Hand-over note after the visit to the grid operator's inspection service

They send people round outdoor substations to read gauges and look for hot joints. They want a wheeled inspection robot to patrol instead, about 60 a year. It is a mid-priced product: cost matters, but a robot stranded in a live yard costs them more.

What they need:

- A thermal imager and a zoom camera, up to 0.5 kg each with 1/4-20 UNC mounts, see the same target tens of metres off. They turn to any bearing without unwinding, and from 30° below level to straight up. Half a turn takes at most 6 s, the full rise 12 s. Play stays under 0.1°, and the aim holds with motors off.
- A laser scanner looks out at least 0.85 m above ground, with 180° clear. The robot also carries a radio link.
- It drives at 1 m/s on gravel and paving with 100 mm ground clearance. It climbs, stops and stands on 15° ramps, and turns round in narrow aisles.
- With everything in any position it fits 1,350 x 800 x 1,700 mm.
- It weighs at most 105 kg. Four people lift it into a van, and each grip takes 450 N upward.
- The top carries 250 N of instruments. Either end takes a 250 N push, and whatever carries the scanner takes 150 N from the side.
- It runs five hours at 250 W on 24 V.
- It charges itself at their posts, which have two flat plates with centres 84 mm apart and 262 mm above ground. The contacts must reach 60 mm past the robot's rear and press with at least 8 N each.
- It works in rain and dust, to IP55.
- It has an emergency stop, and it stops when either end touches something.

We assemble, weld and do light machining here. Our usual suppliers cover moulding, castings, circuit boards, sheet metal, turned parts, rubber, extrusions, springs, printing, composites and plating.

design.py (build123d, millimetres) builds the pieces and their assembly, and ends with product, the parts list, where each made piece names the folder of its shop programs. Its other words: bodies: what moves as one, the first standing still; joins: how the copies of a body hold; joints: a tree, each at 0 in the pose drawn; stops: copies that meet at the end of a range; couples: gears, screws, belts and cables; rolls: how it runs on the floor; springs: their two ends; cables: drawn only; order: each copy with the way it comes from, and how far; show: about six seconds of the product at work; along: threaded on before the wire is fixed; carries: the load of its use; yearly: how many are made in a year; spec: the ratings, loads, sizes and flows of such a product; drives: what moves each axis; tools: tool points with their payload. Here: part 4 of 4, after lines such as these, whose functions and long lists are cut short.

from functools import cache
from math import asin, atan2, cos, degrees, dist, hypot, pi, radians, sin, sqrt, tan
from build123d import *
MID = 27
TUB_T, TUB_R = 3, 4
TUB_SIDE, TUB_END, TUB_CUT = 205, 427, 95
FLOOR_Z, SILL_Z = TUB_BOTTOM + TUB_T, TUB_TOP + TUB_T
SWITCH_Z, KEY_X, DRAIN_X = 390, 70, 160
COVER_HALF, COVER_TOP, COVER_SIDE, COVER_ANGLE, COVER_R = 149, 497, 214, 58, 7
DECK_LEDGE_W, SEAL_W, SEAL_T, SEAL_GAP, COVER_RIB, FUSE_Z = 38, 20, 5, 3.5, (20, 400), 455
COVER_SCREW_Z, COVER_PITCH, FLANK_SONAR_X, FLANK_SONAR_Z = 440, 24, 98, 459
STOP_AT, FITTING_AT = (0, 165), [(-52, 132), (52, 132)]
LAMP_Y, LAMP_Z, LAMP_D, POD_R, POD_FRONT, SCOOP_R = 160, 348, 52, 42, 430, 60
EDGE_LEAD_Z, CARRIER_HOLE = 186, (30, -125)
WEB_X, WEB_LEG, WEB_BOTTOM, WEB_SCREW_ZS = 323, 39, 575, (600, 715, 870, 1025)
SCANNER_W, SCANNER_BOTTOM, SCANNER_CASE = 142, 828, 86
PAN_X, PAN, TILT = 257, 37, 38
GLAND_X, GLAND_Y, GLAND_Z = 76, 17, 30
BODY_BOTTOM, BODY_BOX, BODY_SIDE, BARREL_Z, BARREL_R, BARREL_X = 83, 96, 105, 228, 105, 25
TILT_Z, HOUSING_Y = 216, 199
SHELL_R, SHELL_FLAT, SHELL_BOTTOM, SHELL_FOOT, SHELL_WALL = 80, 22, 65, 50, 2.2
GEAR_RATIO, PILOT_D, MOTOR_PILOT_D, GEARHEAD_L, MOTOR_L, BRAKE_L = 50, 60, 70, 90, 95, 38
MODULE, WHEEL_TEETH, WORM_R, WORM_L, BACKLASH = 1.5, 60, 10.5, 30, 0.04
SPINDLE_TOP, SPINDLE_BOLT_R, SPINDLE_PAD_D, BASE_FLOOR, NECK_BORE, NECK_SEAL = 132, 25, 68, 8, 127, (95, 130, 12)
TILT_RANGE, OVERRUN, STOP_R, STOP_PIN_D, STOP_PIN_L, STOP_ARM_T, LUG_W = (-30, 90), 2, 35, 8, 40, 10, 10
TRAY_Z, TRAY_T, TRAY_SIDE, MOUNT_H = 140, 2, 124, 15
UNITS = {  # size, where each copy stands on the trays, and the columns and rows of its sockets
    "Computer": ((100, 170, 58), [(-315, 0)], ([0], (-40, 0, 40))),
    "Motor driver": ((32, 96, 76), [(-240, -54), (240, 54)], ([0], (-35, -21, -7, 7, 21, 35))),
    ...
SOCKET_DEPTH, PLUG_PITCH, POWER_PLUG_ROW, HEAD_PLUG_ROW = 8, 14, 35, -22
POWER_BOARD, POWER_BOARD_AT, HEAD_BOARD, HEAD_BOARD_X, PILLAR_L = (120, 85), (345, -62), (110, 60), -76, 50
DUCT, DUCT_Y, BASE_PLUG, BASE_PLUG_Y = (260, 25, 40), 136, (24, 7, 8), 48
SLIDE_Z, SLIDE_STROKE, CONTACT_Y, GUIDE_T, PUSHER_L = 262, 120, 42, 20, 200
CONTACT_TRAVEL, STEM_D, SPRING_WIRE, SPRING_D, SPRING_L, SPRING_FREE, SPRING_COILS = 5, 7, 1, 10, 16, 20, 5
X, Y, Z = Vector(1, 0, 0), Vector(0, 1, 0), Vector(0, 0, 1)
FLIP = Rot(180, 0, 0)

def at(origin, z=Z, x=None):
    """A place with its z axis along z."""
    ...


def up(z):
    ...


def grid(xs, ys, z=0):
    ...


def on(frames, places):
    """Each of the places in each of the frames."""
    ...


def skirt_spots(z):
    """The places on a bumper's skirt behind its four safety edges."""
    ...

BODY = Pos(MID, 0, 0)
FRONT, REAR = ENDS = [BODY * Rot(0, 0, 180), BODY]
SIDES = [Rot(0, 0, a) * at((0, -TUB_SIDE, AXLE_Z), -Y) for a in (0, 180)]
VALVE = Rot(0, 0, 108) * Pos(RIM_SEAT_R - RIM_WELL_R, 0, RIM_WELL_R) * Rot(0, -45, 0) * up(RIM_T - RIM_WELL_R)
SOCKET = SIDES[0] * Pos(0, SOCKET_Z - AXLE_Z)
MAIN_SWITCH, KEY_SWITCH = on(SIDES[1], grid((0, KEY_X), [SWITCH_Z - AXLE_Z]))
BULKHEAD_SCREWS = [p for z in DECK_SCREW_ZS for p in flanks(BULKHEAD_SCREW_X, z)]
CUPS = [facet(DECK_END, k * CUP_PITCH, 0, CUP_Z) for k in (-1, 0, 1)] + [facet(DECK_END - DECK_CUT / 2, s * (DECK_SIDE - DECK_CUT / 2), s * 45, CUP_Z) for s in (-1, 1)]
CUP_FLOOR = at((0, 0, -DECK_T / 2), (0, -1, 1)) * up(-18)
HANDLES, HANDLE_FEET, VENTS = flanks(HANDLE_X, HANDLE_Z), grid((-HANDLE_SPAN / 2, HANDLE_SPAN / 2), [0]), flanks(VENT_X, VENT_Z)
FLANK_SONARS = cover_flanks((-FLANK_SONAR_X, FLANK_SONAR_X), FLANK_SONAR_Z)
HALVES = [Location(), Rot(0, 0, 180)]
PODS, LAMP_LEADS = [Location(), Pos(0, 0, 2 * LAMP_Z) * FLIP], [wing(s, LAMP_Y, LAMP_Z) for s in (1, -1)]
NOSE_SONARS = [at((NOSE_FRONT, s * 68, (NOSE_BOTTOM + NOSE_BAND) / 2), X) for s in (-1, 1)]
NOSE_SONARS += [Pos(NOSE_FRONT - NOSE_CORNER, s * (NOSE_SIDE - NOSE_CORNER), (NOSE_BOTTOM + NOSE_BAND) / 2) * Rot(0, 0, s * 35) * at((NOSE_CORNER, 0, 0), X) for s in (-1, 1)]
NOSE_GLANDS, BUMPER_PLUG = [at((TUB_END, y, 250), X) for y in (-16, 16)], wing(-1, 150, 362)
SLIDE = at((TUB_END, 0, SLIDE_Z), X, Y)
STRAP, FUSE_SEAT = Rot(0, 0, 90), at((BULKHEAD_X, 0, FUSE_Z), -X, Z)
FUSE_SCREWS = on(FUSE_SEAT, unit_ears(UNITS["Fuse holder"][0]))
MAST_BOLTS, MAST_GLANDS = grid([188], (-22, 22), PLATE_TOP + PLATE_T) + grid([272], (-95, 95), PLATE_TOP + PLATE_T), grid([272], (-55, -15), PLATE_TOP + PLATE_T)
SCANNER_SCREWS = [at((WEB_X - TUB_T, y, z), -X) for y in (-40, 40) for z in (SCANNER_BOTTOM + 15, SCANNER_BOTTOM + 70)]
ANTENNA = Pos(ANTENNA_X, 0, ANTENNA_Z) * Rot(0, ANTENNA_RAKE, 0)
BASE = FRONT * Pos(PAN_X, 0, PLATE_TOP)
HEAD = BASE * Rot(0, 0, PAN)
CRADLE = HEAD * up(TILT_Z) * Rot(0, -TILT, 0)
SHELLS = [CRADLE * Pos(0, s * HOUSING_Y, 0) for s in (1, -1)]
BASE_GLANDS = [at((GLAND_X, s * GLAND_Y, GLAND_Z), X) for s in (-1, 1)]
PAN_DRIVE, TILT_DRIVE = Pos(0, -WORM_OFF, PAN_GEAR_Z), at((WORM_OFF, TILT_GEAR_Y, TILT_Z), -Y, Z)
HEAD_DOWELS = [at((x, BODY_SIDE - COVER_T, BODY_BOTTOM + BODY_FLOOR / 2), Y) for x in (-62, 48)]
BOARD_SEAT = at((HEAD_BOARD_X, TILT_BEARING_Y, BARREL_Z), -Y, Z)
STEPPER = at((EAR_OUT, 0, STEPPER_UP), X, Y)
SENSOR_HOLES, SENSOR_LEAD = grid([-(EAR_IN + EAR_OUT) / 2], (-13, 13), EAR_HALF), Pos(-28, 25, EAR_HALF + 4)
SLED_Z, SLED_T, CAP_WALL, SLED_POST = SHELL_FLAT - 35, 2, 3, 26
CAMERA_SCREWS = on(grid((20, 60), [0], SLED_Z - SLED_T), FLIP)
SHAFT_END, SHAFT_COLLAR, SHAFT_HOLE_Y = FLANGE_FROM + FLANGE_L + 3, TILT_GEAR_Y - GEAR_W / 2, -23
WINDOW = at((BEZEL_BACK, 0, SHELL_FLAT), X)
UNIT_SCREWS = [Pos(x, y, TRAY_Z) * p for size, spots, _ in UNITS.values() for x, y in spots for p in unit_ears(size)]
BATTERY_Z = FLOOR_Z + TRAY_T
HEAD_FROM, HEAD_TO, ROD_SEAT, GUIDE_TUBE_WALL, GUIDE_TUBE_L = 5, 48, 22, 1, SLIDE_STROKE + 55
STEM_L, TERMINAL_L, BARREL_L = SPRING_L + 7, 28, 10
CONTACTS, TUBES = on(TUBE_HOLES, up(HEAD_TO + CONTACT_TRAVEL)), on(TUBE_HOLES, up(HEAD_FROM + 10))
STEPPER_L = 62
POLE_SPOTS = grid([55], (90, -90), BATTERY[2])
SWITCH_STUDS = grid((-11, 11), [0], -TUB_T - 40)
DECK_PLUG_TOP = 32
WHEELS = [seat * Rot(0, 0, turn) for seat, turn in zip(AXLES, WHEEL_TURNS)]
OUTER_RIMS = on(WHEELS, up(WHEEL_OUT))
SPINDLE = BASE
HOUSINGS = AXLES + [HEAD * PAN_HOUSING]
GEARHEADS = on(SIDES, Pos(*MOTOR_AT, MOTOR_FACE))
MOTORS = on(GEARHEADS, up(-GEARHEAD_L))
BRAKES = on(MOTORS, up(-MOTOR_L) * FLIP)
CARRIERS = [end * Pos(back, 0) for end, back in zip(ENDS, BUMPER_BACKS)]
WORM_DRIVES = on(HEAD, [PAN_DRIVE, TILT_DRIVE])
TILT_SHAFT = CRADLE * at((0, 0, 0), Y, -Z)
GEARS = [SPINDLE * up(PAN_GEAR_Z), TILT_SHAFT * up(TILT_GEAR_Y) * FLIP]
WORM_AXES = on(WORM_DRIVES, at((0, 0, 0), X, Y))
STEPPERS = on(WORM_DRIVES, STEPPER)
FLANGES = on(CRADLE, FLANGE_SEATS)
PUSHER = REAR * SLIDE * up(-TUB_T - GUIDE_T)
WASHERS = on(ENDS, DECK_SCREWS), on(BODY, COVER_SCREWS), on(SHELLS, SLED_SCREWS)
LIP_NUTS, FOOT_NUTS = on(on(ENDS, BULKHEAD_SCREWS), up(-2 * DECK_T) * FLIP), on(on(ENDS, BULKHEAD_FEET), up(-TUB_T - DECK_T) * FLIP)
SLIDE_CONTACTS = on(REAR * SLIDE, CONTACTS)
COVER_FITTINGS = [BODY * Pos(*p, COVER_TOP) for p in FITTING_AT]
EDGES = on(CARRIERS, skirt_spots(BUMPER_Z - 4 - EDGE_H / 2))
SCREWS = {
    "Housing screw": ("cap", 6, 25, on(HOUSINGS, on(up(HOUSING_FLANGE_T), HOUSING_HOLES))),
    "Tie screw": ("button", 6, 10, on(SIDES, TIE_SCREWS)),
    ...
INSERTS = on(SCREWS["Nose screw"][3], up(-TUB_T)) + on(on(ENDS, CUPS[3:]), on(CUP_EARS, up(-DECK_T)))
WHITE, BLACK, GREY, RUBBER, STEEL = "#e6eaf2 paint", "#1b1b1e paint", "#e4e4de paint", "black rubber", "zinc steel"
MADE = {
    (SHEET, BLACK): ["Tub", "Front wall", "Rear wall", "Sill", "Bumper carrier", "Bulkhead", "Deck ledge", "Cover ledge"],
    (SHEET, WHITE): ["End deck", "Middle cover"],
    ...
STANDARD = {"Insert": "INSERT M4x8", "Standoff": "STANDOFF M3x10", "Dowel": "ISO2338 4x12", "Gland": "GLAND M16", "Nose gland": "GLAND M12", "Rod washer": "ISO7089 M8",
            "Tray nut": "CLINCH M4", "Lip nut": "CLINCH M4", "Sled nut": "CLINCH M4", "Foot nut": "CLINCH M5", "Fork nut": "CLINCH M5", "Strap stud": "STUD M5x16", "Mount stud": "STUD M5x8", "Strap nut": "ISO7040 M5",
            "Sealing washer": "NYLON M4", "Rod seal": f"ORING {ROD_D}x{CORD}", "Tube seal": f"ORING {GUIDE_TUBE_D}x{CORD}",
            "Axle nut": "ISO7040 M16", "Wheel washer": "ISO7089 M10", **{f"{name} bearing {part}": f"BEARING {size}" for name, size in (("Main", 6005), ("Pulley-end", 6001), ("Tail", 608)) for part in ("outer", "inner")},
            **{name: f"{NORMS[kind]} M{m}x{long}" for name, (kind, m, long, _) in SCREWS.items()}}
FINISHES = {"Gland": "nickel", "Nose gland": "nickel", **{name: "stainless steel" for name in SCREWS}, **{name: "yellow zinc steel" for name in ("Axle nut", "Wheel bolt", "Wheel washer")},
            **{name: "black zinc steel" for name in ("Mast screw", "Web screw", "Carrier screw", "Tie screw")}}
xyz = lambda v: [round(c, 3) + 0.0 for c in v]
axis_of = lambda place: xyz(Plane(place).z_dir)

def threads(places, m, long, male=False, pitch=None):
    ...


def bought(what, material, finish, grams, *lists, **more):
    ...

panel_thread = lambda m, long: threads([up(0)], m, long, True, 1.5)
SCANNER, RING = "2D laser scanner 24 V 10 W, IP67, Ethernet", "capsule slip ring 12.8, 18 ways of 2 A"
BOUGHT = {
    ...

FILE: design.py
    "Panel nut": bought("panel nut M24 x 1.5", "brass", "nickel", 12, threads([up(5)], 24, 5, pitch=1.5)),
    "Gland nut": bought("panel nut M12 x 1.5", "brass", "nickel", 1.6, threads([up(3)], 12, 3, pitch=1.5)),
    "Antenna nut": bought("panel nut M16 x 1.5", "brass", "nickel", 7, threads([up(4)], 16, 4, pitch=1.5)),
    "Deck socket": bought("keyed feed-through socket M24, 8 poles, IP67, with its inner plug", "brass", "nickel", 55, panel_thread(24, 10), threads([up(13)], 24, 10, True, 1.5)),
    "Deck plug": bought("keyed circular plug M24, 8 poles, IP67, with cable clamp", "aluminium", "nickel", 50, threads([up(14)], 24, 11, pitch=1.5)),
    "Antenna": bought("glass-fibre rod antenna 2.4 GHz, N bulkhead", "glass fibre", "white plastic", 300, panel_thread(16, 16)),
    "Scanner": bought(SCANNER, "aluminium", "#d9dad4 paint", 1100, threads(on(SCANNER_SCREWS, up(-TUB_T)), 5, 12)),
    "Scanner window": bought(SCANNER, "PC", "black plastic", 100),
    "Thermal imager": bought("thermal camera 640 x 512, 12 V 4 W", "aluminium", "dark grey paint", 400, threads(on(CAMERA_SCREWS, up(-SLED_T)), 6.35, 9, pitch=1.27)),
    "Zoom camera": bought("HD zoom camera 30 x, 12 V 5 W, with microphone", "aluminium", "black paint", 400, threads(on(CAMERA_SCREWS, up(-SLED_T)), 6.35, 9, pitch=1.27)),
    "Camera screw": bought("camera screw 1/4-20 x 8", "stainless steel 304", "stainless steel", 4, threads([up(0)], 6.35, 8, True, 1.27)),
    "Thermal window": bought("germanium window 58 x 2", "glass", "#7d8bb0 plastic", 28),
    "Camera window": bought("glass window 104 x 3", "glass", "clear", 64),
}


def n(name, *numbers):
    return [f"{name}-{k}" for k in numbers or [1]]


def nth(name, count, k):
    """The kth set of so many copies."""
    return n(name, *range(count * (k - 1) + 1, count * k + 1))


def each(k, *names):
    return [f"{name}-{k}" for name in names]


every = lambda *names: [copy for name in names for copy in nth(name, len(SCREWS[name][3]), 1)]
WHEEL_NAMES, SIDE_NAMES, AXIS_NAMES = ("front left wheel", "rear left wheel", "rear right wheel", "front right wheel"), ("left", "right"), ("pan", "tilt")
PULLEY_SET = ("Pulley", "Pulley key", "End washer", "Pulley screw")
COVER_WASHER, SLED_WASHER = (1 + sum(len(some) for some in WASHERS[:k]) for k in (1, 2))
bodies = {
    "base": ["Tub-1"],
    **{name: each(k, "Axle", "Hub", "Hub key", "Bearing spacer", "Axle washer", "Axle nut", "Outer rim", "Inner rim", "Tyre", "Valve stem", *PULLEY_SET) + nth("Main bearing inner", 2, k)
       + nth("Wheel washer", 3, k) + nth("Wheel bolt", 3, k) for k, name in enumerate(WHEEL_NAMES, 1)},
    **{f"{side} drive": each(k, "Gearhead output") + each(k + 4, *PULLEY_SET) for k, side in enumerate(SIDE_NAMES, 1)},
    **{f"{side} rotor": each(k, "Drive rotor", "Gearhead input", "Clamp screw") for k, side in enumerate(SIDE_NAMES, 1)},
    "slide": each(1, "Pusher rod", "Contact head", "Rod washer", "Rod screw") + n("Guide tube", 1, 2) + n("Contact spring", 1, 2),
    **{f"contact {k}": each(k, "Charging contact", "Contact terminal") for k in (1, 2)},
    "head": each(1, "Head body", "Head board", "Slip ring rotor", "Slip ring fork") + each(5, "Bearing housing", "Circlip") + n("Shaft seal", 5, 6, 7) + n("Main bearing outer", 9, 10, 11, 12)
    + nth("Housing screw", 6, 5) + nth("Board screw", 4, 2) + nth("Board pillar", 4, 1) + nth("Dowel", 6, 1)
    + every("Side cover screw", "Floor screw", "Worm bracket screw", "Ear screw", "Stepper screw", "Sensor screw", "Fork screw")
    + [c for k in (1, 2) for c in each(k, "Side cover", "Worm bracket", "Mesh pin", "Worm shim", "Pulley-end bearing outer", "Tail bearing outer", "Stepper plate", "Stepper", "Stepper belt", "Read head", "Fork nut")],
    "cameras": each(1, "Tilt shaft", "Stop arm", "Stop pin", "Left housing", "Right housing", "Thermal imager", "Zoom camera", "Window ring", "Thermal window", "Camera window")
    + each(2, "Worm wheel", "Encoder ring") + n("Hub key", 6, 7) + n("Hub set screw", 2, 3) + n("Bearing spacer", 6) + n("Main bearing inner", 11, 12)
    + nth("Housing gasket", 4, 1) + nth("Camera screw", 4, 1) + every("Flange set screw", "Flange screw", "Bezel screw", "Cap screw", "Sled screw", "Sled post screw")
    + nth("Sled nut", 4, 1) + n("Sealing washer", *range(SLED_WASHER, SLED_WASHER + 4)) + [c for k in (1, 2) for c in each(k, "Flange key", "Tilt flange", "Bezel", "Rear cap", "Camera sled")],
    **{f"{axis} worm": each(k, "Worm", "Pulley-end bearing inner", "Tail bearing inner", "Worm pulley", "Worm set screw") for k, axis in enumerate(AXIS_NAMES, 1)},
    **{f"{axis} rotor": each(k, "Stepper rotor", "Stepper pulley", "Stepper set screw") for k, axis in enumerate(AXIS_NAMES, 1)},
}


def joined(how, names, hosts):
    """Shares the copies out evenly among their hosts."""
    return [[name, hosts[k * len(hosts) // len(names)], how] for k, name in enumerate(names)]


WALLS, DECKS, STUDS = ["Front wall-1", "Rear wall-1"], n("End deck", 1, 2), nth("Strap stud", 4, 1) + nth("Mount stud", 8, 1)
CUP_COPIES = [copy for k in (1, 2) for copy in nth("Sonar cup", 3, k) + nth("Corner cup", 2, k)]
TRAY_NUTS = {tray: [f"Tray nut-{k}" for k, place in enumerate(UNIT_SCREWS, 1) if s * place.position.X > 0] for tray, s in (("Front tray-1", -1), ("Rear tray-1", 1))}
TRAY_NUTS["Bulkhead-2"] = n("Tray nut", len(UNIT_SCREWS) + 1, len(UNIT_SCREWS) + 2)
# Screwed faces that shut the tub or the head without a gasket are laid in non-setting sealant, and screws without a locking nut in threadlocker; neither is listed as a join
joins = [
    *joined("weld", WALLS + ["Sill-1"], ["Tub-1"]), *joined("weld", WALLS, ["Sill-1"]), *joined("weld", nth("Outer rim", 4, 1), nth("Inner rim", 4, 1)),  # the tub by TIG, the rims between rollers
    *[j for ledge in ("Deck ledge", "Cover ledge") for j in joined("weld", n(ledge, 1, 2), n("Bulkhead", 1, 2))],  # by TIG, all along their undersides
    # the inserts are melted in
    *joined("press", nth("Insert", 4, 1), ["Nose-1"]), *joined("press", nth("Insert", 4, 2), n("Lamp pod", 1, 2)), *joined("press", nth("Insert", 8, 2), nth("Corner cup", 4, 1)),
    # nuts, studs and standoffs are clinched: the sheet flows into their knurl and groove
    *[[nut, tray, "press"] for tray, nuts in TRAY_NUTS.items() for nut in nuts], *joined("press", nth("Standoff", 4, 1), ["Rear tray-1"]), *joined("press", STUDS, ["Tub-1"]),
    *joined("press", nth("Lip nut", len(LIP_NUTS), 1), n("Deck ledge", 1, 2)), *joined("press", nth("Foot nut", 4, 1), n("Deck ledge", 1, 2)), *joined("press", nth("Sled nut", 4, 1), n("Camera sled", 1, 2)),
    *joined("press", n("Fork nut", 1, 2), ["Slip ring fork-1"]),
    *joined("press", nth("Dowel", 5, 1), ["Head body-1"]), ["Dowel-6", "Side cover-1", "press"], ["Stop pin-1", "Stop arm-1", "press"],
    *[j for part in (("Main bearing outer", 10), ("Shaft seal", 5)) for j in joined("press", nth(*part, 1), nth("Bearing housing", 5, 1))],
    *joined("press", n("Main bearing outer", 11, 12), n("Side cover", 1, 2)), *joined("press", n("Shaft seal", 6, 7), n("Side cover", 1, 2)), ["Neck seal-1", "Pan base-1", "press"],
    *joined("press", nth("Main bearing inner", 8, 1), nth("Axle", 4, 1)),
    *joined("glue", n("Mesh pin", 1, 2), ["Head body-1", "Side cover-1"]),  # a weak threadlocker, so that the mesh can be set again
    *[[f"{which} bearing {part}-{k}", f"{host}-{k}", "press"] for which in ("Pulley-end", "Tail") for part, host in (("outer", "Worm bracket"), ("inner", "Worm")) for k in (1, 2)],
    *joined("snap", nth("Circlip", 5, 1), nth("Bearing housing", 5, 1)), *joined("snap", nth("Vent plug", 4, 1), DECKS), *joined("snap", nth("Valve stem", 4, 1), nth("Outer rim", 4, 1)),
    *joined("snap", n("Grommet", 1, 2), n("Bumper carrier", 1, 2)), *joined("snap", n("Grommet", 3, 4), ["Front wall-1"]),
    *[j for half in ("Outer rim", "Inner rim") for j in joined("press", nth("Tyre", 4, 1), nth(half, 4, 1))],  # the air drives the beads onto their seats
    *joined("clamp", n("Gearhead input", 1, 2), n("Drive rotor", 1, 2)),
    *joined("glue", nth("Safety edge", 8, 1), n("Bumper carrier", 1, 2)), *joined("glue", CUP_COPIES, DECKS),
    *joined("glue", n("Deck gasket", 1, 2) + nth("Side gasket", 4, 1), ["Sill-1"]), *joined("glue", n("Cover gasket", 1, 2), n("Cover ledge", 1, 2)), ["Battery pad-1", "Battery strap-1", "glue"],
    *joined("glue", n("Encoder ring", 1, 2), n("Worm wheel", 1, 2)), *joined("glue", n("Guide tube", 1, 2), ["Contact head-1"]),
    *joined("glue", n("Cover rib", 1, 2), ["Middle cover-1"]), *joined("glue", n("Cable duct", 1, 2), ["Tub-1"]), *joined("glue", n("Base plug", 1, 2), ["Pan base-1"]),
    # lamps, sonars, slip ring and windows are bedded in silicone, which seals them and can be cut to change them
    *joined("glue", n("Headlamp", 1, 2), n("Lamp pod", 1, 2)), *joined("glue", nth("Sonar", 10, 1), CUP_COPIES), *joined("glue", n("Sonar", 11, 12, 13, 14), ["Nose-1"]),
    ["Slip ring-1", "Pan spindle-1", "glue"], ["Slip ring rotor-1", "Slip ring fork-1", "glue"], ["Window ring-1", "Bezel-1", "glue"], ["Thermal window-1", "Window ring-1", "glue"], ["Camera window-1", "Bezel-2", "glue"],
]


def hinge(name, parent, place, moves=None, axis=None, **more):
    return {"name": name, "type": "hinge", "on": parent, "moves": moves or name, "at": xyz(place.position), "axis": axis or axis_of(place), **more}


AHEAD = [0, -1, 0]  # a wheel that turns about this axis rolls the robot forward
joints = [
    *[hinge(f"{side} drive", "base", place, axis=AHEAD) for side, place in zip(SIDE_NAMES, GEARHEADS)],
    *[hinge(f"{side} rotor", "base", place, axis=AHEAD) for side, place in zip(SIDE_NAMES, MOTORS)],
    *[hinge(name, "base", place, axis=AHEAD) for name, place in zip(WHEEL_NAMES, OUTER_RIMS)],
    hinge("pan", "base", HEAD * up(BODY_BOTTOM), "head"),
    hinge("tilt", "head", CRADLE * at((0, 0, 0), -Y), "cameras", range=[end - TILT for end in TILT_RANGE]),
    *[hinge(f"{axis} worm", "head", place) for axis, place in zip(AXIS_NAMES, WORM_AXES)],
    *[hinge(f"{axis} rotor", "head", place) for axis, place in zip(AXIS_NAMES, STEPPERS)],
    {"name": "charging slide", "type": "slide", "on": "base", "moves": "slide", "at": xyz(PUSHER.position), "axis": axis_of(PUSHER), "range": [0, SLIDE_STROKE]},
    *[{"name": f"contact {k}", "type": "slide", "on": "slide", "moves": f"contact {k}", "at": xyz(place.position), "axis": axis_of(place), "range": [-CONTACT_TRAVEL, 0]} for k, place in enumerate(SLIDE_CONTACTS, 1)],
]
belted = lambda follows, k, copy: {"follows": follows, "drive": f"{SIDE_NAMES[k - 1]} drive", "between": [copy, f"Pulley-{k + 4}"], "belt": f"Drive belt-{k}"}
couples = [
    *[{"follows": f"{side} rotor", "drive": f"{side} drive", "ratio": GEAR_RATIO, "between": each(k, "Gearhead input", "Gearhead output"), "unit": True} for k, side in enumerate(SIDE_NAMES, 1)],
    *[belted(name, (k + 1) // 2, f"Pulley-{k}") for k, name in enumerate(WHEEL_NAMES, 1)],
    *[{"follows": f"{axis} worm", "drive": axis, "ratio": way * WHEEL_TEETH, "between": each(k, "Worm", "Worm wheel")} for k, axis, way in ((1, "pan", 1), (2, "tilt", -1))],
    *[{"follows": f"{axis} rotor", "drive": f"{axis} worm", "between": each(k, "Stepper pulley", "Worm pulley"), "belt": f"Stepper belt-{k}"} for k, axis in enumerate(AXIS_NAMES, 1)],
]

# The order of assembly. A way is a vector, or a place whose z axis it is


def put(names, way=None, travel=40, *further):
    """further: the moves that lead on from there to the outside."""
    step = {"put": [names] if isinstance(names, str) else names}
    if way is None:
        return step
    way = Plane(way).z_dir if isinstance(way, Location) else Vector(way)
    return step | ({"path": [xyz(move) for move in (way * travel, *further)]} if further else {"from": xyz(way), "travel": travel})


def fit(name, places, travel, first=1, further=lambda place: ()):
    """Copies that each come down their own z axis, those of one way in one step."""
    ways = {}
    for k, place in enumerate(places, first):
        ways.setdefault((tuple(axis_of(place)), *(tuple(xyz(move)) for move in further(place))), []).append(f"{name}-{k}")
    return [put(names, way, travel, *moves) for (way, *moves), names in ways.items()]


def drive_in(name, count=None, k=1, *further):
    _, _, long, places = SCREWS[name]
    count = count or len(places)
    return fit(name, places[count * (k - 1):count * k], long + 2, count * (k - 1) + 1, lambda place: further)


def group(name, steps, way, *travel):
    return [{"group": name, "steps": steps}, put(f"@{name}", way, *travel)]


def from_under_sill(name):
    outward = lambda p: [Y * p.position.Y if abs(p.position.Y) > TUB_SIDE else X * p.position.X]
    return fit(name, SCREWS[name][3], 14, 1, outward)


bearing = lambda which, k: each(k, f"{which} bearing outer", f"{which} bearing inner")
back = lambda place: place * FLIP
heat_set = lambda k, count: fit("Insert", INSERTS[k:k + count], 10, k + 1)


def drive_unit(k):
    out, inward = SIDES[k - 1], back(SIDES[k - 1])
    motor = [put(each(k, "Gearhead", "Gearhead output", "Gearhead input")), put(each(k, "Drive motor", "Drive rotor"), inward), *drive_in("Motor screw", 4, k), put(f"Clamp screw-{k}", Z, 60),
             put(f"Brake-{k}", inward, 50), *drive_in("Brake screw", 3, k),
             put(f"Encoder-{k}", inward), *drive_in("Encoder screw", 2, k), put(f"Motor plate-{k}", out, 60), *drive_in("Gearhead screw", 4, k), *pulley_steps(k + 4, GEARHEADS[k - 1], out)]
    return group(f"drive {k}", [put(f"Side plate-{k}"), put(nth("Motor post", 3, k), inward), *drive_in("Outer post screw", 3, k), {"put": n("Drive belt", k), "in_place": "threaded"},
                                *group(f"gearmotor {k}", motor, inward, 70), put(nth("Post washer", 3, k), inward, 10), *drive_in("Inner post screw", 3, k)], Z, 320)


def pulley_steps(k, shaft, way, *further):
    return [put(f"Pulley key-{k}", Plane(shaft).x_dir, 8, *further), put(f"Pulley-{k}", way, 48, *further), put(f"End washer-{k}", way, 10, *further), *drive_in("Pulley screw", 1, k, *further)]


def cartridge(k, axle):
    out = HOUSINGS[k - 1]
    steps = [put(f"Bearing housing-{k}"), put(bearing("Main", 2 * k - 1), out, 60), put(f"Bearing spacer-{k}", out, 50), put(bearing("Main", 2 * k), out), put(f"Circlip-{k}", out, 15), put(f"Shaft seal-{k}", out, 15)]
    return [*group(f"cartridge {k}", steps + [put(name, out, 110) for name in axle], out, 60), *drive_in("Housing screw", 6, k)]


def axle(k):
    """The pulley's screw is held by its hexagon, and the axle is turned onto it from outside."""
    inward = back(WHEELS[k - 1])
    out_of_tub = (Plane(inward).z_dir * 70, X * (45 if inward.position.X > 0 else -45), Z * 320)
    return [*cartridge(k, [f"Axle-{k}"]), *pulley_steps(k, WHEELS[k - 1], inward, *out_of_tub)]


def wheel(k):
    out = WHEELS[k - 1]
    tyre = [put(f"Outer rim-{k}"), put(f"Inner rim-{k}", back(out), 20), put(f"Valve stem-{k}", back(OUTER_RIMS[k - 1] * VALVE), 24),
            {"put": n("Tyre", k), "in_place": "threaded"}]  # levered over the lip by way of the well
    return [put(f"Hub key-{k}", Plane(out).x_dir, 8), put(f"Hub-{k}", out, 50), put(f"Axle washer-{k}", out, 25), put(f"Axle nut-{k}", out, 25), *group(f"wheel {k}", tyre, out, 90), put(nth("Wheel washer", 3, k), out, 10), *drive_in("Wheel bolt", 3, k)]

def deck(k):
    end = ENDS[k - 1]
    corners = [step for j, place in enumerate(on(end, CUPS[3:]), 2 * k - 1) for step in group(f"corner cup {j}", [put(f"Corner cup-{j}"), *heat_set(6 + 2 * j, 2)], back(place), 10)]
    steps = [put(f"End deck-{k}"), *fit("Sonar cup", on(on(end, CUPS[:3]), FLIP), 10, 3 * k - 2), *corners, *fit("Sonar", on(on(end, CUPS), CUP_FLOOR), 50, 5 * k - 4), *fit("Handle", on(end, HANDLES), 10, 2 * k - 1),
             put(nth("Handle block", 4, k), -Z, 30), *drive_in("Handle screw", 4, k), *fit("Vent plug", on(end, VENTS), 12, 2 * k - 1)]
    return group(f"deck {k}", steps, Z, 120)


def bulkhead(k, *more):
    count, out = len(BULKHEAD_SCREWS), Plane(ENDS[k - 1]).x_dir
    return group(f"bulkhead {k}", [put(f"Bulkhead-{k}"), put(f"Deck ledge-{k}", out), put(f"Cover ledge-{k}", -out), *fit("Lip nut", LIP_NUTS[count * (k - 1):count * k], 5, count * (k - 1) + 1),
                                   put(nth("Foot nut", 2, k), Z, 3, out * 30), *more], Z)


def worm_drive(k):
    frame, along = Plane(WORM_DRIVES[k - 1]), WORM_AXES[k - 1]
    worm = [put(f"Worm-{k}"), put(bearing("Pulley-end", k), along), put(bearing("Tail", k), back(along), 12)]
    stepper = [put(f"Stepper plate-{k}"), put(each(k, "Stepper", "Stepper rotor"), back(along), 30), *drive_in("Stepper screw", 4, k)]
    steps = [put(f"Worm bracket-{k}"), put(f"Read head-{k}", frame.z_dir, 20), *drive_in("Sensor screw", 2, k), put(f"Worm shim-{k}", along, 90),
             *group(f"worm {k}", worm, along, 90), *group(f"stepper {k}", stepper, along, 110), *drive_in("Ear screw", 4, k),
             put(f"Worm pulley-{k}", along, 25), *drive_in("Worm set screw", 1, k, frame.x_dir * 2, frame.y_dir * 60), put(f"Stepper pulley-{k}", along, 25), *drive_in("Stepper set screw", 1, k),
             {"put": n("Stepper belt", k), "in_place": "threaded"}]  # walked over the flanges with the motor slack in its slots
    return group(f"worm drive {k}", steps, -frame.y_dir, 100)


def worm_wheel(k, shaft, travel, *further):
    wheel = [put(f"Worm wheel-{k}"), put(f"Encoder ring-{k}", GEARS[k - 1], 6)]
    return [put(f"Hub key-{k + 4}", Plane(shaft).x_dir, 8, Plane(shaft).z_dir * travel, *further), *group(f"worm wheel {k}", wheel, shaft, travel, *further), *drive_in("Hub set screw", 1, k)]


def camera_unit(k, tube, unit, panes):
    """The tube goes on with both ends open, and the camera comes in with the bezel; its lead is plugged through the back, before the cap goes on."""
    ahead, out = Plane(CRADLE).x_dir, FLANGES[k - 1]
    sled = [put(f"Camera sled-{k}"), put(nth("Sled nut", 2, k), ahead, 5), put(unit, CRADLE), put(nth("Camera screw", 2, k), back(CRADLE), 12)]
    front = [put(f"Bezel-{k}"), *[put(pane, -ahead, 40) for pane in panes], *group(f"sled {k}", sled, -ahead, 40), *drive_in("Sled post screw", 2, k)]
    return [put(f"Flange key-{k}", back(CRADLE), 5), put(f"Shaft seal-{k + 5}", out, 30),
            *group(f"housing {k}", [put(tube), put(f"Tilt flange-{k}", back(out), 10), *drive_in("Flange screw", 4, k)], out, 40), *drive_in("Flange set screw", 1, k),
            put(f"Housing gasket-{2 * k - 1}", ahead, 10), *group(f"camera {k}", front, ahead, 340), *drive_in("Bezel screw", 4, k),
            put(f"Housing gasket-{2 * k}", -ahead, 30), put(f"Rear cap-{k}", -ahead), *drive_in("Cap screw", 4, k),
            put(n("Sealing washer", SLED_WASHER + 2 * k - 2, SLED_WASHER + 2 * k - 1), -ahead, 5), *drive_in("Sled screw", 2, k)]


LEFT, RIGHT = FLANGES
stop_arm = [put("Hub key-7", Plane(TILT_SHAFT).x_dir, 8), *group("stop arm", [put("Stop arm-1"), put("Stop pin-1", RIGHT, 12)], RIGHT, 80), *drive_in("Hub set screw", 1, 3), put("Bearing spacer-6", RIGHT, 60)]
tilt_unit = [put("Side cover-1"), put(bearing("Main", 11), LEFT, 30), *group("tilt shaft", [put("Tilt shaft-1"), *worm_wheel(2, TILT_SHAFT, 70)], RIGHT, 50),
             *worm_drive(2), put(["Dowel-6", "Mesh pin-2"], RIGHT, 20), *drive_in("Worm bracket screw"),
             put(nth("Board pillar", 4, 1), RIGHT, 10), put("Head board-1", RIGHT, 10), *drive_in("Board screw", 4, 2), *stop_arm]
OUT_OF_HEAD = (Z * 20, Plane(LEFT).z_dir * 220)
# The head is built on the bench, with its upright screws driven from below. The lock nut is held by its slots while the spindle is turned into it.
# The slip ring's leads are plugged in the open base, and the head board's through the right side, whose cover goes on last.
head = [
    put("Head body-1"), *fit("Dowel", on(HEAD, on(HALVES, HEAD_DOWELS)), 12), *cartridge(5, []), put("Pan spindle-1", -Z, 110),
    *worm_wheel(1, SPINDLE, 42, *OUT_OF_HEAD), put("Lock nut-1", Z, 15, *OUT_OF_HEAD), put(["Slip ring-1", "Slip ring rotor-1"], Z, 30, *OUT_OF_HEAD),
    *group("fork", [put("Slip ring fork-1"), put(n("Fork nut", 1, 2), Z, 5)], Z, 15, *OUT_OF_HEAD), *drive_in("Fork screw"),
    *worm_drive(1), put("Dowel-5", -Z, 20), put("Mesh pin-1", Z, 16, Plane(RIGHT).z_dir * 40), *drive_in("Floor screw"),
    *group("pan base", [put("Pan base-1"), put(n("Base plug", 1, 2), Z, 80), put("Neck seal-1", Z, 20), *fit("Gland", on(BASE, BASE_GLANDS), 12)], -Z, 90), *drive_in("Spindle screw"),
    put("Head plate-1", -Z), *drive_in("Base bolt"), *group("tilt unit", tilt_unit, LEFT, 230),
    *group("right cover", [put("Side cover-2"), put(bearing("Main", 12), RIGHT, 30)], RIGHT, 50), *drive_in("Side cover screw"),
]
mast = [put("Mast foot-1"), put("Mast side-1", -Y), put("Mast side-2", Y), *drive_in("Mast screw"), put(n("Gland", 3, 4), Z, 12), put("Antenna bracket-1", Z), *drive_in("Antenna screw"),
        put("Mast web-1", X, 80), *drive_in("Web screw"), put(["Scanner-1", "Scanner window-1"], X), *drive_in("Scanner screw"), put("Antenna-1", REAR * ANTENNA, 50), put("Antenna nut-1", back(REAR * ANTENNA), 42)]
contact_head = [put("Contact head-1"), put(n("Contact spring", 1, 2), X, 20), put(n("Charging contact", 1, 2), X, 35), put(n("Contact terminal", 1, 2), -X, 30), put(n("Guide tube", 1, 2), -X, 20)]
fuse_box = [put(TRAY_NUTS["Bulkhead-2"], X, 5), put("Fuse holder-1", -X), *fit("Unit screw", on(REAR, FUSE_SCREWS), 12, len(UNIT_SCREWS) + 1)]
cover = [put("Middle cover-1"), *fit("Flank sonar", on(BODY, FLANK_SONARS), 20), put(n("Deck socket", 1, 2), Z, 30), *fit("Panel nut", on(on(BODY, FLANK_SONARS) + COVER_FITTINGS, FLIP), 25),
         put("Stop button-1", Z, 55), put("Button nut-1", -Z, 50), put(n("Cover rib", 1, 2), -Z)]
order = [
    put("Tub-1"), put("Front wall-1", -X), put("Rear wall-1", X), put("Sill-1", Z), put(STUDS + n("Drain valve", 1, 2), -Z, 20), put(["Battery tray-1", *n("Cable duct", 1, 2)], Z, 320), *drive_unit(1), *drive_unit(2),
    *[step for k in range(1, 5) for step in axle(k)], *drive_in("Tie screw"), *drive_in("Jack screw"),
    put("Key switch-1", KEY_SWITCH, 45), put("Button nut-2", back(KEY_SWITCH), 40), *fit("Grommet", on(FRONT, LAMP_LEADS), 8, 3),
    put("Bumper plug-1", REAR * BUMPER_PLUG), put("Panel nut-8", back(REAR * BUMPER_PLUG), 15), put(n("Nose gland", 1, 2), -X, 12), put(n("Gland nut", 1, 2), X, 10),
    put(n("Front bracket", 1, 2), -X), put(n("Rear bracket", 1, 2), X), *drive_in("Bracket screw"), put("Bumper carrier-1", Z, 5, X * -120), put("Bumper carrier-2", Z, 5, X * 120), *drive_in("Carrier screw"), put(n("Grommet", 1, 2), Z, 8), *fit("Safety edge", EDGES, 10),
    *group("nose", [put("Nose-1"), *heat_set(0, 4), *fit("Sonar", on(FRONT, NOSE_SONARS), 20, 11)], -X, 120),
    *[step for k in (1, 2) for step in group(f"lamp {k}", [put(f"Lamp pod-{k}"), *heat_set(2 + 2 * k, 2), put(f"Headlamp-{k}", -X, 30)], -X, 100)], *drive_in("Nose screw"),
    put(nth("Rubber mount", 8, 1), Z, 10), *group("front tray", [put("Front tray-1"), put(TRAY_NUTS["Front tray-1"], -Z, 5)], Z, 300),
    *group("rear tray", [put("Rear tray-1"), put(nth("Standoff", 4, 1) + TRAY_NUTS["Rear tray-1"], -Z, 12), put("Power board-1", Z), *drive_in("Board screw", 4)], Z, 300), *drive_in("Tray screw"),
    put([copy for name, (_, spots, _) in UNITS.items() if spots for copy in nth(name, len(spots), 1)], Z, 300), *drive_in("Unit screw", len(UNIT_SCREWS)),
    *group("pusher", [put(["Pusher-1", "Pusher rod-1"]), put("Slide guide-1", X), put(["Rod seal-1", *n("Tube seal", 1, 2)], X, 20)], -X, 20, Z * 200), *drive_in("Pusher screw"),
    *group("contact head", contact_head, X, 170), put("Rod washer-1", X, 15), *drive_in("Rod screw"),
    put("Battery-1", Z, 320), *group("strap", [put("Battery strap-1"), put("Battery pad-1", -Z, 20)], Z, 320), put(nth("Strap nut", 4, 1), Z, 12),
    put(nth("Deck rib", 4, 1) + [c for k in (1, 2) for c in each(k, "End cleat", "Side cleat")], Z), *bulkhead(1), *bulkhead(2, *fuse_box), *from_under_sill("Sill screw"), *from_under_sill("Bulkhead screw"),
    put("Main switch-1", back(MAIN_SWITCH), 36, Z * 160), put("Panel nut-9", MAIN_SWITCH, 32), put("Charging socket-1", SOCKET), put("Panel nut-7", back(SOCKET), 25),
    put(n("Deck gasket", 1, 2), Z, 110), put(n("Cover gasket", 1, 2), Z, 110), put(nth("Side gasket", 4, 1), Z, 10),
    *deck(1), *deck(2), *fit("Sealing washer", WASHERS[0], 5), *drive_in("Deck screw"), *from_under_sill("Block screw"), put("Mast plate-1", Z), *group("head", head, Z, 30), *drive_in("Plate screw"),
    *camera_unit(1, "Left housing-1", "Thermal imager-1", ["Window ring-1", "Thermal window-1"]), *camera_unit(2, "Right housing-1", "Zoom camera-1", ["Camera window-1"]),
    *group("mast", mast, Z, 30), *drive_in("Mast bolt"),
    *[step for k in range(1, 5) for step in wheel(k)], *group("cover", cover, Z, 72, Y * 520), *fit("Sealing washer", WASHERS[1], 5, COVER_WASHER), *drive_in("Cover screw"), put(n("Deck plug", 1, 2), Z, 15),
]

# The electrics
# Rails
#   25.6 V: battery, main switch, fuse box (60 A). Its branches: 40 A through the contactor to the two motor drivers (20 A each, 45 A peak); 7.5 A to the power board;
#     25 A from the charge diode, which keeps the charging socket and the bare contacts dead
#   24 V, always on: power board; it feeds computer, bridge (and by PoE the scanner), lamps, safety controller, and the head's cameras and logic (1 A)
#   24 V, behind the safety controller's relays (6 A): brakes and, by a delayed relay, contactor coil, and through a soft start the push rod and the head's steppers (2 A)
#   12 V, 1 A: converter on the power board, for the motion controller and the sonar bus; a second on the head board, for the cameras
#   5 V, 0.5 A: converters on both boards, for their logic and the head's encoders; the motor drivers feed their encoders
# Drivers and inputs
#   drive motors and encoders: a motor driver each, on CAN from the motion controller; brakes and contactor coil: outputs of the power board, clamped to drop fast
#   stop button (both contacts), front edges, rear edges, key switch and the contactor's mirror contact: an input each of the safety controller
#   push rod: bridge driver on the power board; lamps: its transistor; sonars: two buses to the motion controller
#   computer, scanner, thermal imager and zoom camera: a port each of the bridge; antenna: its radio socket
#   pan and tilt steppers and their absolute encoders: the head board. The slip ring carries both 24 V rails with a return each, RS-485 and two Ethernet links (14 ways);
#     the cameras' leads pass through the tilt shaft
# Stopping; cameras, encoders, computer and radio stay on throughout
#   stop button: drops the brakes, halts the wheels by the drivers' limit inputs and cuts all five drives (the wheels 0.1 s later and twice, by contactor and safe torque off), until the key is turned to reset
#   safety edge: stops likewise; a second later the drives are freed for the way off that bumper only, by the drivers' limit inputs
#   key at tow: the drives are cut and the brakes lifted, so that the robot can be pushed
#   the motion controller lets the wheels run only while the head faces straight ahead
#   within 1 m of a sonar's echo it allows 0.1 m/s, from which the robot stops in 15 even down a 15 degree ramp, inside the edges' overtravel
# The leads of battery, main switch and charging contacts have one core; every other is a jacket with all its cores, plus and minus among them

to = dict
RED, BLUE, ORANGE, SIGNAL = "red rubber", "blue rubber", "orange rubber", "grey rubber"


def run(radius, corners, body="base", frame=Location()):
    """Points along straight runs with rounded corners. A corner is a point, or the coordinates that change."""
    spots = []
    for c in corners:
        spots.append(Vector(*(c.get(name, old) for name, old in zip("xyz", spots[-1]))) if isinstance(c, dict) else Vector(c))
    spots = [(frame * Pos(p)).position for k, p in enumerate(spots) if not k or (p - spots[k - 1]).length > 0.01]
    legs = [b - a for a, b in zip(spots, spots[1:])]
    halves = [0, *(tan(radians(a.get_angle(b)) / 2) for a, b in zip(legs, legs[1:])), 0]
    fits = [leg.length / max(a + b, 0.01) for leg, a, b in zip(legs, halves, halves[1:])]
    backs = [0, *(half * min(radius, a, b) for half, a, b in zip(halves[1:], fits, fits[1:])), 0]
    points = []
    for a, b, leg, ahead, behind in zip(spots, spots[1:], legs, backs, backs[1:]):
        way = leg.normalized()
        ends = (a + way * ahead, b - way * behind)
        points += [[body, xyz(p), xyz(way)] for p in (ends if leg.length - ahead - behind > 2 else [ends[not behind]])]
    return points


def lead(d, finish, *corners, body="base", frame=Location(), bend=6, then=()):
    return {"d": d, "finish": finish, "through": run(bend * d, corners, body, frame) + list(then)}


def socket(name, k, copy=0):
    size, spots, sockets = UNITS[name]
    return ((Pos(*spots[copy], TRAY_Z) if spots else REAR * FUSE_SEAT) * grid(*sockets, size[2] - SOCKET_DEPTH)[k]).position


point = lambda place, z=0, y=0: (place * Pos(0, y, z)).position
down_to = lambda p: (to(x=p.X, y=p.Y), p)
plug_row = lambda y, *names: {name: ((k - len(names) // 2) * PLUG_PITCH, y) for k, name in enumerate(names)}
POWER_PLUGS = plug_row(-POWER_PLUG_ROW, "bridge", "computer", "left lamp", "left brake", "right brake") | plug_row(POWER_PLUG_ROW, "supply", "head", "controller", "right lamp", "contactor", "safety", "pusher")
HEAD_PLUGS = plug_row(HEAD_PLUG_ROW, "pan stepper", "pan sensor", "left camera", "slip ring", "right camera", "tilt sensor", "tilt stepper")
plug = lambda name: Vector(*POWER_BOARD_AT, TRAY_Z - TRAY_T + 11.6) + Vector(POWER_PLUGS[name])
head_plug = lambda name: point(BOARD_SEAT * Pos(*HEAD_PLUGS[name]), PILLAR_L + 1.6)
in_head = lambda d, name, *corners: lead(d, SIGNAL, *corners, to(x=head_plug(name).X, z=head_plug(name).Z), head_plug(name), body="head", frame=HEAD)
computer, driver, controller, bridge, contactor, safety, fuse, diode = (lambda *k, name=name: socket(name, *k) for name in UNITS)
DUCT_SLOTS = [(-6, 8), (-6, 20), (-6, 32), (5, 8), (5, 28)]  # outward from a duct's middle, and above the floor


def ducted(side, slot):
    """From above the rear tray down through a duct beside the battery, and up to the front tray, well inboard of pulleys and belt."""
    y, z = side * (DUCT_Y + DUCT_SLOTS[slot][0]), FLOOR_Z + DUCT_SLOTS[slot][1]
    return (205, y - 28 * side, z + 98), (160, y, z), (-160, y, z), (-205, y - 28 * side, z + 98)


def chain(d, ports, between={}):
    """Links from the back of each sensor to that of the next."""
    return [lead(d, RUBBER, point(a, 0, 0.55 * d), point(a, -16, 0.55 * d), *between.get(k, ()), point(b, -16, -0.55 * d), point(b, 0, -0.55 * d)) for k, (a, b) in enumerate(zip(ports, ports[1:]))]


def drive_leads(k):
    frame = Rot(0, 0, 180 * k)
    return [lead(8, ORANGE, point(MOTORS[0], -55, 50), to(z=400), *down_to(driver(0)), frame=frame),
            lead(5, SIGNAL, point(BRAKES[0], BRAKE_L + 14), to(y=120), to(x=-215), to(y=-20), *down_to(driver(2)), frame=frame)]


def sonar_leads():
    deck_row = on([CUPS[k] for k in (3, 0, 1, 2, 4)], CUP_FLOOR * up(-16))
    ports = on(ENDS, [FLANK_SONARS[1] * up(-16), *deck_row, FLANK_SONARS[3] * up(-16)])
    inboard = lambda end, *spots: [point(end * Pos(x, y, 444)) for x, y in spots]
    between = {6: inboard(FRONT, (FLANK_SONAR_X, 188), (-FLANK_SONAR_X, 188))}
    for k, end in enumerate(ENDS):
        between |= {7 * k: inboard(end, (FLANK_SONAR_X, -184), (290, -184)), 7 * k + 5: inboard(end, (290, 184), (FLANK_SONAR_X, 184))}
    nose = on(FRONT, on([NOSE_SONARS[k] for k in (2, 0, 1, 3)], up(-17)))
    return [*chain(3, ports, between), lead(3, RUBBER, controller(4), to(z=410), to(y=140), to(x=-FLANK_SONAR_X + MID), to(y=170), to(y=192, z=438), point(ports[0], -16, -1.7), point(ports[0], 0, -1.7)), *chain(3, nose),
            lead(4, RUBBER, controller(3), to(z=250), to(x=-350), to(y=16), to(x=-440), to(x=-452, y=100, z=228), point(nose[0], -20, -2), point(nose[0], 0, -2))]


def bumper_leads():
    ports = [on(carrier, on(skirt_spots(EDGE_LEAD_Z), Rot(0, 0, -90))) for carrier in CARRIERS]
    feed = lambda k: (*down_to(point(CARRIERS[k] * Pos(*CARRIER_HOLE, EDGE_LEAD_Z - 4))), point(ports[k][0], -20, -1.6), point(ports[k][0], 0, -1.6))
    outlet = REAR * BUMPER_PLUG
    return [*chain(2.5, ports[0]), *chain(2.5, ports[1]),
            lead(4, RUBBER, safety(3), to(z=253), to(x=330, y=102), *ducted(1, 2), to(x=-290), to(x=-340, y=-16, z=262), to(x=-375, z=250), to(x=-445), to(x=-465, y=30, z=232), *feed(0)),
            lead(4, RUBBER, safety(5), to(z=362), point(outlet, -50), point(outlet, -14)), lead(4, RUBBER, point(outlet, 50), point(outlet, 78), to(z=280), to(x=490, y=-160, z=245), *feed(1))]


def head_leads(k):
    """Power, then data: from a deck plug round the far side of the deck and into the base, where the jacket ends; through a plug to the slip ring."""
    s, gland, fitting = (-1, 1)[k], BASE * BASE_GLANDS[1 - k], point(COVER_FITTINGS[k], DECK_PLUG_TOP)
    outside = [(fitting.X, fitting.Y, 576), (-110, 185 + 14 * k, 545), (-300, 215 + 14 * k, 505), (-386 - 8 * k, 138 + 4 * k, 496 + 12 * k), (-396 - 4 * k, 64, 522 + 14 * k)]
    in_base = lambda x: (x, -s * BASE_PLUG_Y, BASE_FLOOR + 4)
    return [lead(9, RUBBER, fitting, *outside, point(gland, 62), point(gland, -8), bend=3.6),
            lead(4, SIGNAL, point(BASE_GLANDS[1 - k], -8), to(x=46), in_base(30), in_base(BASE_PLUG[0] / 2), frame=BASE, bend=3.1),
            lead(4, SIGNAL, in_base(-BASE_PLUG[0] / 2), in_base(-34), (-52, -2.1 * s, GLAND_Z - 4), to(x=0), to(z=SPINDLE_TOP - 26), frame=BASE, bend=3.1)]


def camera_leads(k):
    """A loop in front of the tilt shaft takes up the tilt, and one behind the camera lets its plug come out at the back."""
    s, start = (1, -1)[k], head_plug(("left camera", "right camera")[k])
    y = SHAFT_HOLE_Y + 7 * s
    on_cradle = run(12, [(0, y, -30), to(z=0), to(y=s * 145), to(x=-125), to(y=s * HOUSING_Y, z=SHELL_FLAT), to(x=(-10, -30)[k])], "cameras", CRADLE)
    return lead(3, BLUE, start, to(y=y), to(x=-10, z=250), to(x=62, z=235), to(z=205), body="head", frame=HEAD, then=on_cradle)


def charging_leads(k):
    """Slack in the guide tube lets the contact spring; the tube's inner end is stopped with silicone."""
    contact = SLIDE_CONTACTS[1 - k]
    y, mouth = contact.position.Y, point(REAR * SLIDE * TUBES[1 - k], -GUIDE_TUBE_L)
    fixed = run(16, [(330, y, 330), to(x=406 + 12 * k), to(y=100 + 14 * k), to(z=205 + 18 * k), *down_to(diode(3 - k))])
    return lead(4, (RED, RUBBER)[k], point(contact, BARREL_L - STEM_L - TERMINAL_L), point(contact, -STEM_L - TERMINAL_L - 10), body=f"contact {2 - k}", then=run(16, [mouth, mouth - X * 6], "slide") + fixed)


POLES, SWITCH_LEADS = [point(p, BATTERY_Z + 8) for p in POLE_SPOTS], [point(p) for p in on(MAIN_SWITCH, SWITCH_STUDS)]
lamp = lambda hole: (to(x=-295), to(z=LAMP_Z), to(x=point(hole, -24).X, y=point(hole, -24).Y), point(hole, 11), to(x=MID - POD_FRONT + 25))
under_socket = lambda k, y=0: down_to(point(COVER_FITTINGS[k], -24, y))
cables = [
    lead(7, RED, POLES[0], to(z=SWITCH_Z), to(x=SWITCH_LEADS[1].X), SWITCH_LEADS[1]),
    lead(7, RED, SWITCH_LEADS[0], to(y=125), to(y=fuse(4).Y, z=FUSE_Z), fuse(4)),
    lead(7, RUBBER, POLES[1], to(z=400), to(y=fuse(3).Y, z=FUSE_Z), fuse(3)),
    lead(9, ORANGE, fuse(2), to(x=112), to(y=-28, z=390), to(x=250), *down_to(contactor(1))),
    lead(6, RED, fuse(1), to(x=122), to(z=410), to(x=230), to(x=280, y=-35), to(x=370), to(x=410, y=-70), to(z=222), *down_to(diode(1))),
    lead(5, RED, fuse(0), to(x=126), to(y=-42, z=385), to(x=260), *down_to(plug("supply"))),
    lead(9, ORANGE, contactor(3), to(z=305), to(x=232, y=113), *ducted(1, 4), to(x=-245, z=290), to(x=-290, y=60), to(y=-10), *down_to(driver(1))),
    lead(9, ORANGE, contactor(0), to(z=244), *down_to(driver(2, 1))),
    lead(4, RUBBER, plug("contactor"), to(z=212), *down_to(contactor(4))),
    lead(6, RED, point(SOCKET, -12), to(y=-140), to(x=290), to(x=345, y=-88, z=345), to(x=diode(0).X), to(z=196), *down_to(diode(0))),
    charging_leads(0), charging_leads(1), *drive_leads(0), *drive_leads(1),
    lead(4, RUBBER, plug("left brake"), to(z=422), to(y=-126), to(x=-70), *down_to(point(BRAKES[0], 22) + Z * 31)),
    lead(4, RUBBER, plug("right brake"), to(z=400), to(x=345, y=-82), to(x=220), *down_to(point(BRAKES[1], 22) + Z * 31)),
    lead(6, RED, plug("safety"), to(z=214), *down_to(safety(4))),
    lead(3, SIGNAL, safety(0), to(z=208), *down_to(contactor(5))),
    lead(5, RED, safety(2), to(z=450), to(x=270, y=100), to(x=200, z=420), to(x=MID), *down_to(Vector(MID, STOP_AT[1], COVER_TOP - 48))),
    lead(4, RED, safety(6), to(z=432), to(x=330, y=110), to(x=-KEY_X), to(z=SWITCH_Z), point(KEY_SWITCH, -40)),
    lead(4, SIGNAL, safety(1), to(z=230), to(y=driver(1, 1).Y), *down_to(driver(1, 1))),
    lead(4, SIGNAL, safety(7), to(z=229), to(x=350, y=113), *ducted(1, 3), to(x=-268, z=238), to(y=driver(5).Y), *down_to(driver(5))),
    lead(4, RUBBER, plug("pusher"), to(z=SLIDE_Z + 39), to(y=0), point(PUSHER, 95 - PUSHER_L, 39)),
    lead(4, RED, plug("bridge"), to(z=220), *down_to(bridge(0))),
    lead(4, RED, plug("computer"), to(z=241), *ducted(-1, 1), to(x=-280), *down_to(computer(0))),
    lead(5, SIGNAL, plug("controller"), to(z=222), to(x=331, y=30), to(x=272, y=50), to(x=262, y=102, z=241), *ducted(1, 1), to(x=-215, y=85, z=262), *down_to(controller(2))),
    lead(4, RUBBER, plug("left lamp"), to(z=200), to(x=320, y=-113, z=229), *ducted(-1, 3), *lamp(FRONT * LAMP_LEADS[0])),
    lead(4, RUBBER, plug("right lamp"), to(z=220), to(y=102), *ducted(1, 0), *lamp(FRONT * LAMP_LEADS[1])),
    lead(5, BLUE, bridge(1), to(z=253), *ducted(-1, 2), to(x=-280), *down_to(computer(1))),
    lead(5, BLUE, computer(2), to(z=228), *down_to(controller(1))),
    lead(4, SIGNAL, controller(0), to(z=240), *down_to(driver(4))),
    lead(4, SIGNAL, driver(0, 1), to(z=229), to(x=215), *ducted(-1, 0), to(x=-215, y=driver(3).Y), *down_to(driver(3))),
    lead(6, RUBBER, (MID + WEB_X + 40, MAST_GLANDS[0].position.Y, SCANNER_BOTTOM), to(z=770), to(x=MID + MAST_GLANDS[0].position.X), to(z=360), *down_to(bridge(4))),
    lead(5, RUBBER, point(REAR * ANTENNA, -42), point(REAR * ANTENNA, -60), to(y=40), to(z=604), *down_to(point(REAR * MAST_GLANDS[1]) - Z * 205), *down_to(bridge(5))),
    lead(6, RUBBER, plug("head"), to(z=375), to(x=260, y=60), to(x=100), to(x=-25, y=80, z=420), *under_socket(0)),
    *[lead(5, BLUE, bridge(2 + k), to(z=442 - 12 * k), to(x=205 + 12 * k, y=0), to(y=60 + 12 * k, z=424 - 12 * k), to(x=MID + FITTING_AT[1][0]), *under_socket(1, 6 * k - 3)) for k in (0, 1)],
    *sonar_leads(), *bumper_leads(), *head_leads(0), *head_leads(1), camera_leads(0), camera_leads(1),
    in_head(4, "slip ring", (0, 0, SPINDLE_TOP + 15), to(z=182), to(x=-32, y=-42), to(z=210)),
    in_head(4, "pan stepper", point(PAN_DRIVE * STEPPER, -STEPPER_L), to(x=head_plug("pan stepper").X)),
    in_head(3, "pan sensor", point(PAN_DRIVE * SENSOR_LEAD), to(z=160), to(x=-42, z=180)),
    in_head(4, "tilt stepper", point(TILT_DRIVE * STEPPER, -STEPPER_L), to(z=160), to(x=-84, y=4), to(z=head_plug("tilt stepper").Z)),
    in_head(3, "tilt sensor", point(TILT_DRIVE * SENSOR_LEAD), to(y=10), to(x=-30), to(z=head_plug("tilt sensor").Z)),
]

product = {
    "name": "Wheeled substation inspection robot",
    "yearly": 60,
    "pieces": {
        **{name: {"folder": name.lower().replace(" ", "_"), "material": material, "finish": finish} for (material, finish), names in MADE.items() for name in names},
        **{name: {"bought": what, **({"finish": FINISHES[name]} if name in FINISHES else {})} for name, what in STANDARD.items()},
        **BOUGHT,
    },
    "bodies": bodies,
    "joins": joins,
    "joints": joints,
    "stops": [
        *[{"joint": "charging slide", "at": end, "between": ["Pusher rod-1", "Pusher-1"]} for end in (0, SLIDE_STROKE)],
        *[{"joint": f"contact {k}", "at": end, "between": [f"{name}-{k}", "Contact head-1"]} for k in (1, 2) for end, name in ((-CONTACT_TRAVEL, "Charging contact"), (0, "Contact terminal"))],
        *[{"joint": "tilt", "at": end + s * OVERRUN - TILT, "between": ["Stop pin-1", "Side cover-2"]} for end, s in zip(TILT_RANGE, (-1, 1))],
    ],
    "springs": [{"copy": f"Contact spring-{k}", "from": ["slide", xyz(point(place, -SPRING_L))], "to": [f"contact {k}", xyz(place.position)]} for k, place in enumerate(SLIDE_CONTACTS, 1)],
    "couples": couples,
    "drives": [
        *[{"joint": f"{side} drive", "by": each(k, "Drive motor", "Drive rotor"), "rated": 50, "peak": 100, "speed": 360, "brake": True} for k, side in enumerate(SIDE_NAMES, 1)],
        {"joint": "pan", "by": each(1, "Stepper", "Stepper rotor"), "rated": 10, "peak": 18, "speed": 35},
        {"joint": "tilt", "by": each(2, "Stepper", "Stepper rotor"), "rated": 15, "peak": 18, "speed": 12},
        {"joint": "charging slide", "by": ["Pusher-1", "Pusher rod-1"], "rated": 200, "peak": 200, "speed": 15},
    ],
    "tools": [{"on": f"Camera sled-{k}", "at": xyz((shell * WINDOW).position), "payload_kg": 0.5} for k, shell in enumerate(SHELLS, 1)],
    "rolls": {"along": [-1, 0, 0], "wheels": [[name, f"Tyre-{k}"] for k, name in enumerate(WHEEL_NAMES, 1)], "driven_by": WHEEL_NAMES[0]},
    "cables": cables,
    "order": order,
    "show": [
        {"move": {"pan": -PAN, "tilt": -TILT}, "seconds": 0.8},
        {"move": {"left drive": 200, "right drive": 200}, "seconds": 1.2},
        {"move": {"pan": -PAN - 80, "tilt": 40}, "seconds": 1.4},
        {"move": {"pan": 70, "tilt": -TILT - 15}, "seconds": 1.6},
        {"move": {"pan": -PAN, "tilt": -TILT}, "seconds": 1},
        {"move": {"left drive": 0, "right drive": 0}, "seconds": 1.2},
        {"move": {"charging slide": SLIDE_STROKE}, "seconds": 1},
    ],
    "carries": [{"on": ["Head plate-1", "Mast plate-1"], "newtons": 250}],
    "spec": {
        "size": [1100, 654, 1500], "grams": 92500, "volts": 24, "watts": 250, "ip": 55, "run_hours": 5,
        "loads": [{"on": "Handle-1", "newtons": 450, "way": [0, 0, 1]}, {"on": "Bumper carrier-1", "newtons": 250, "way": [1, 0, 0]}, {"on": "Mast side-1", "newtons": 150, "way": [0, 1, 0]}],
    },
}
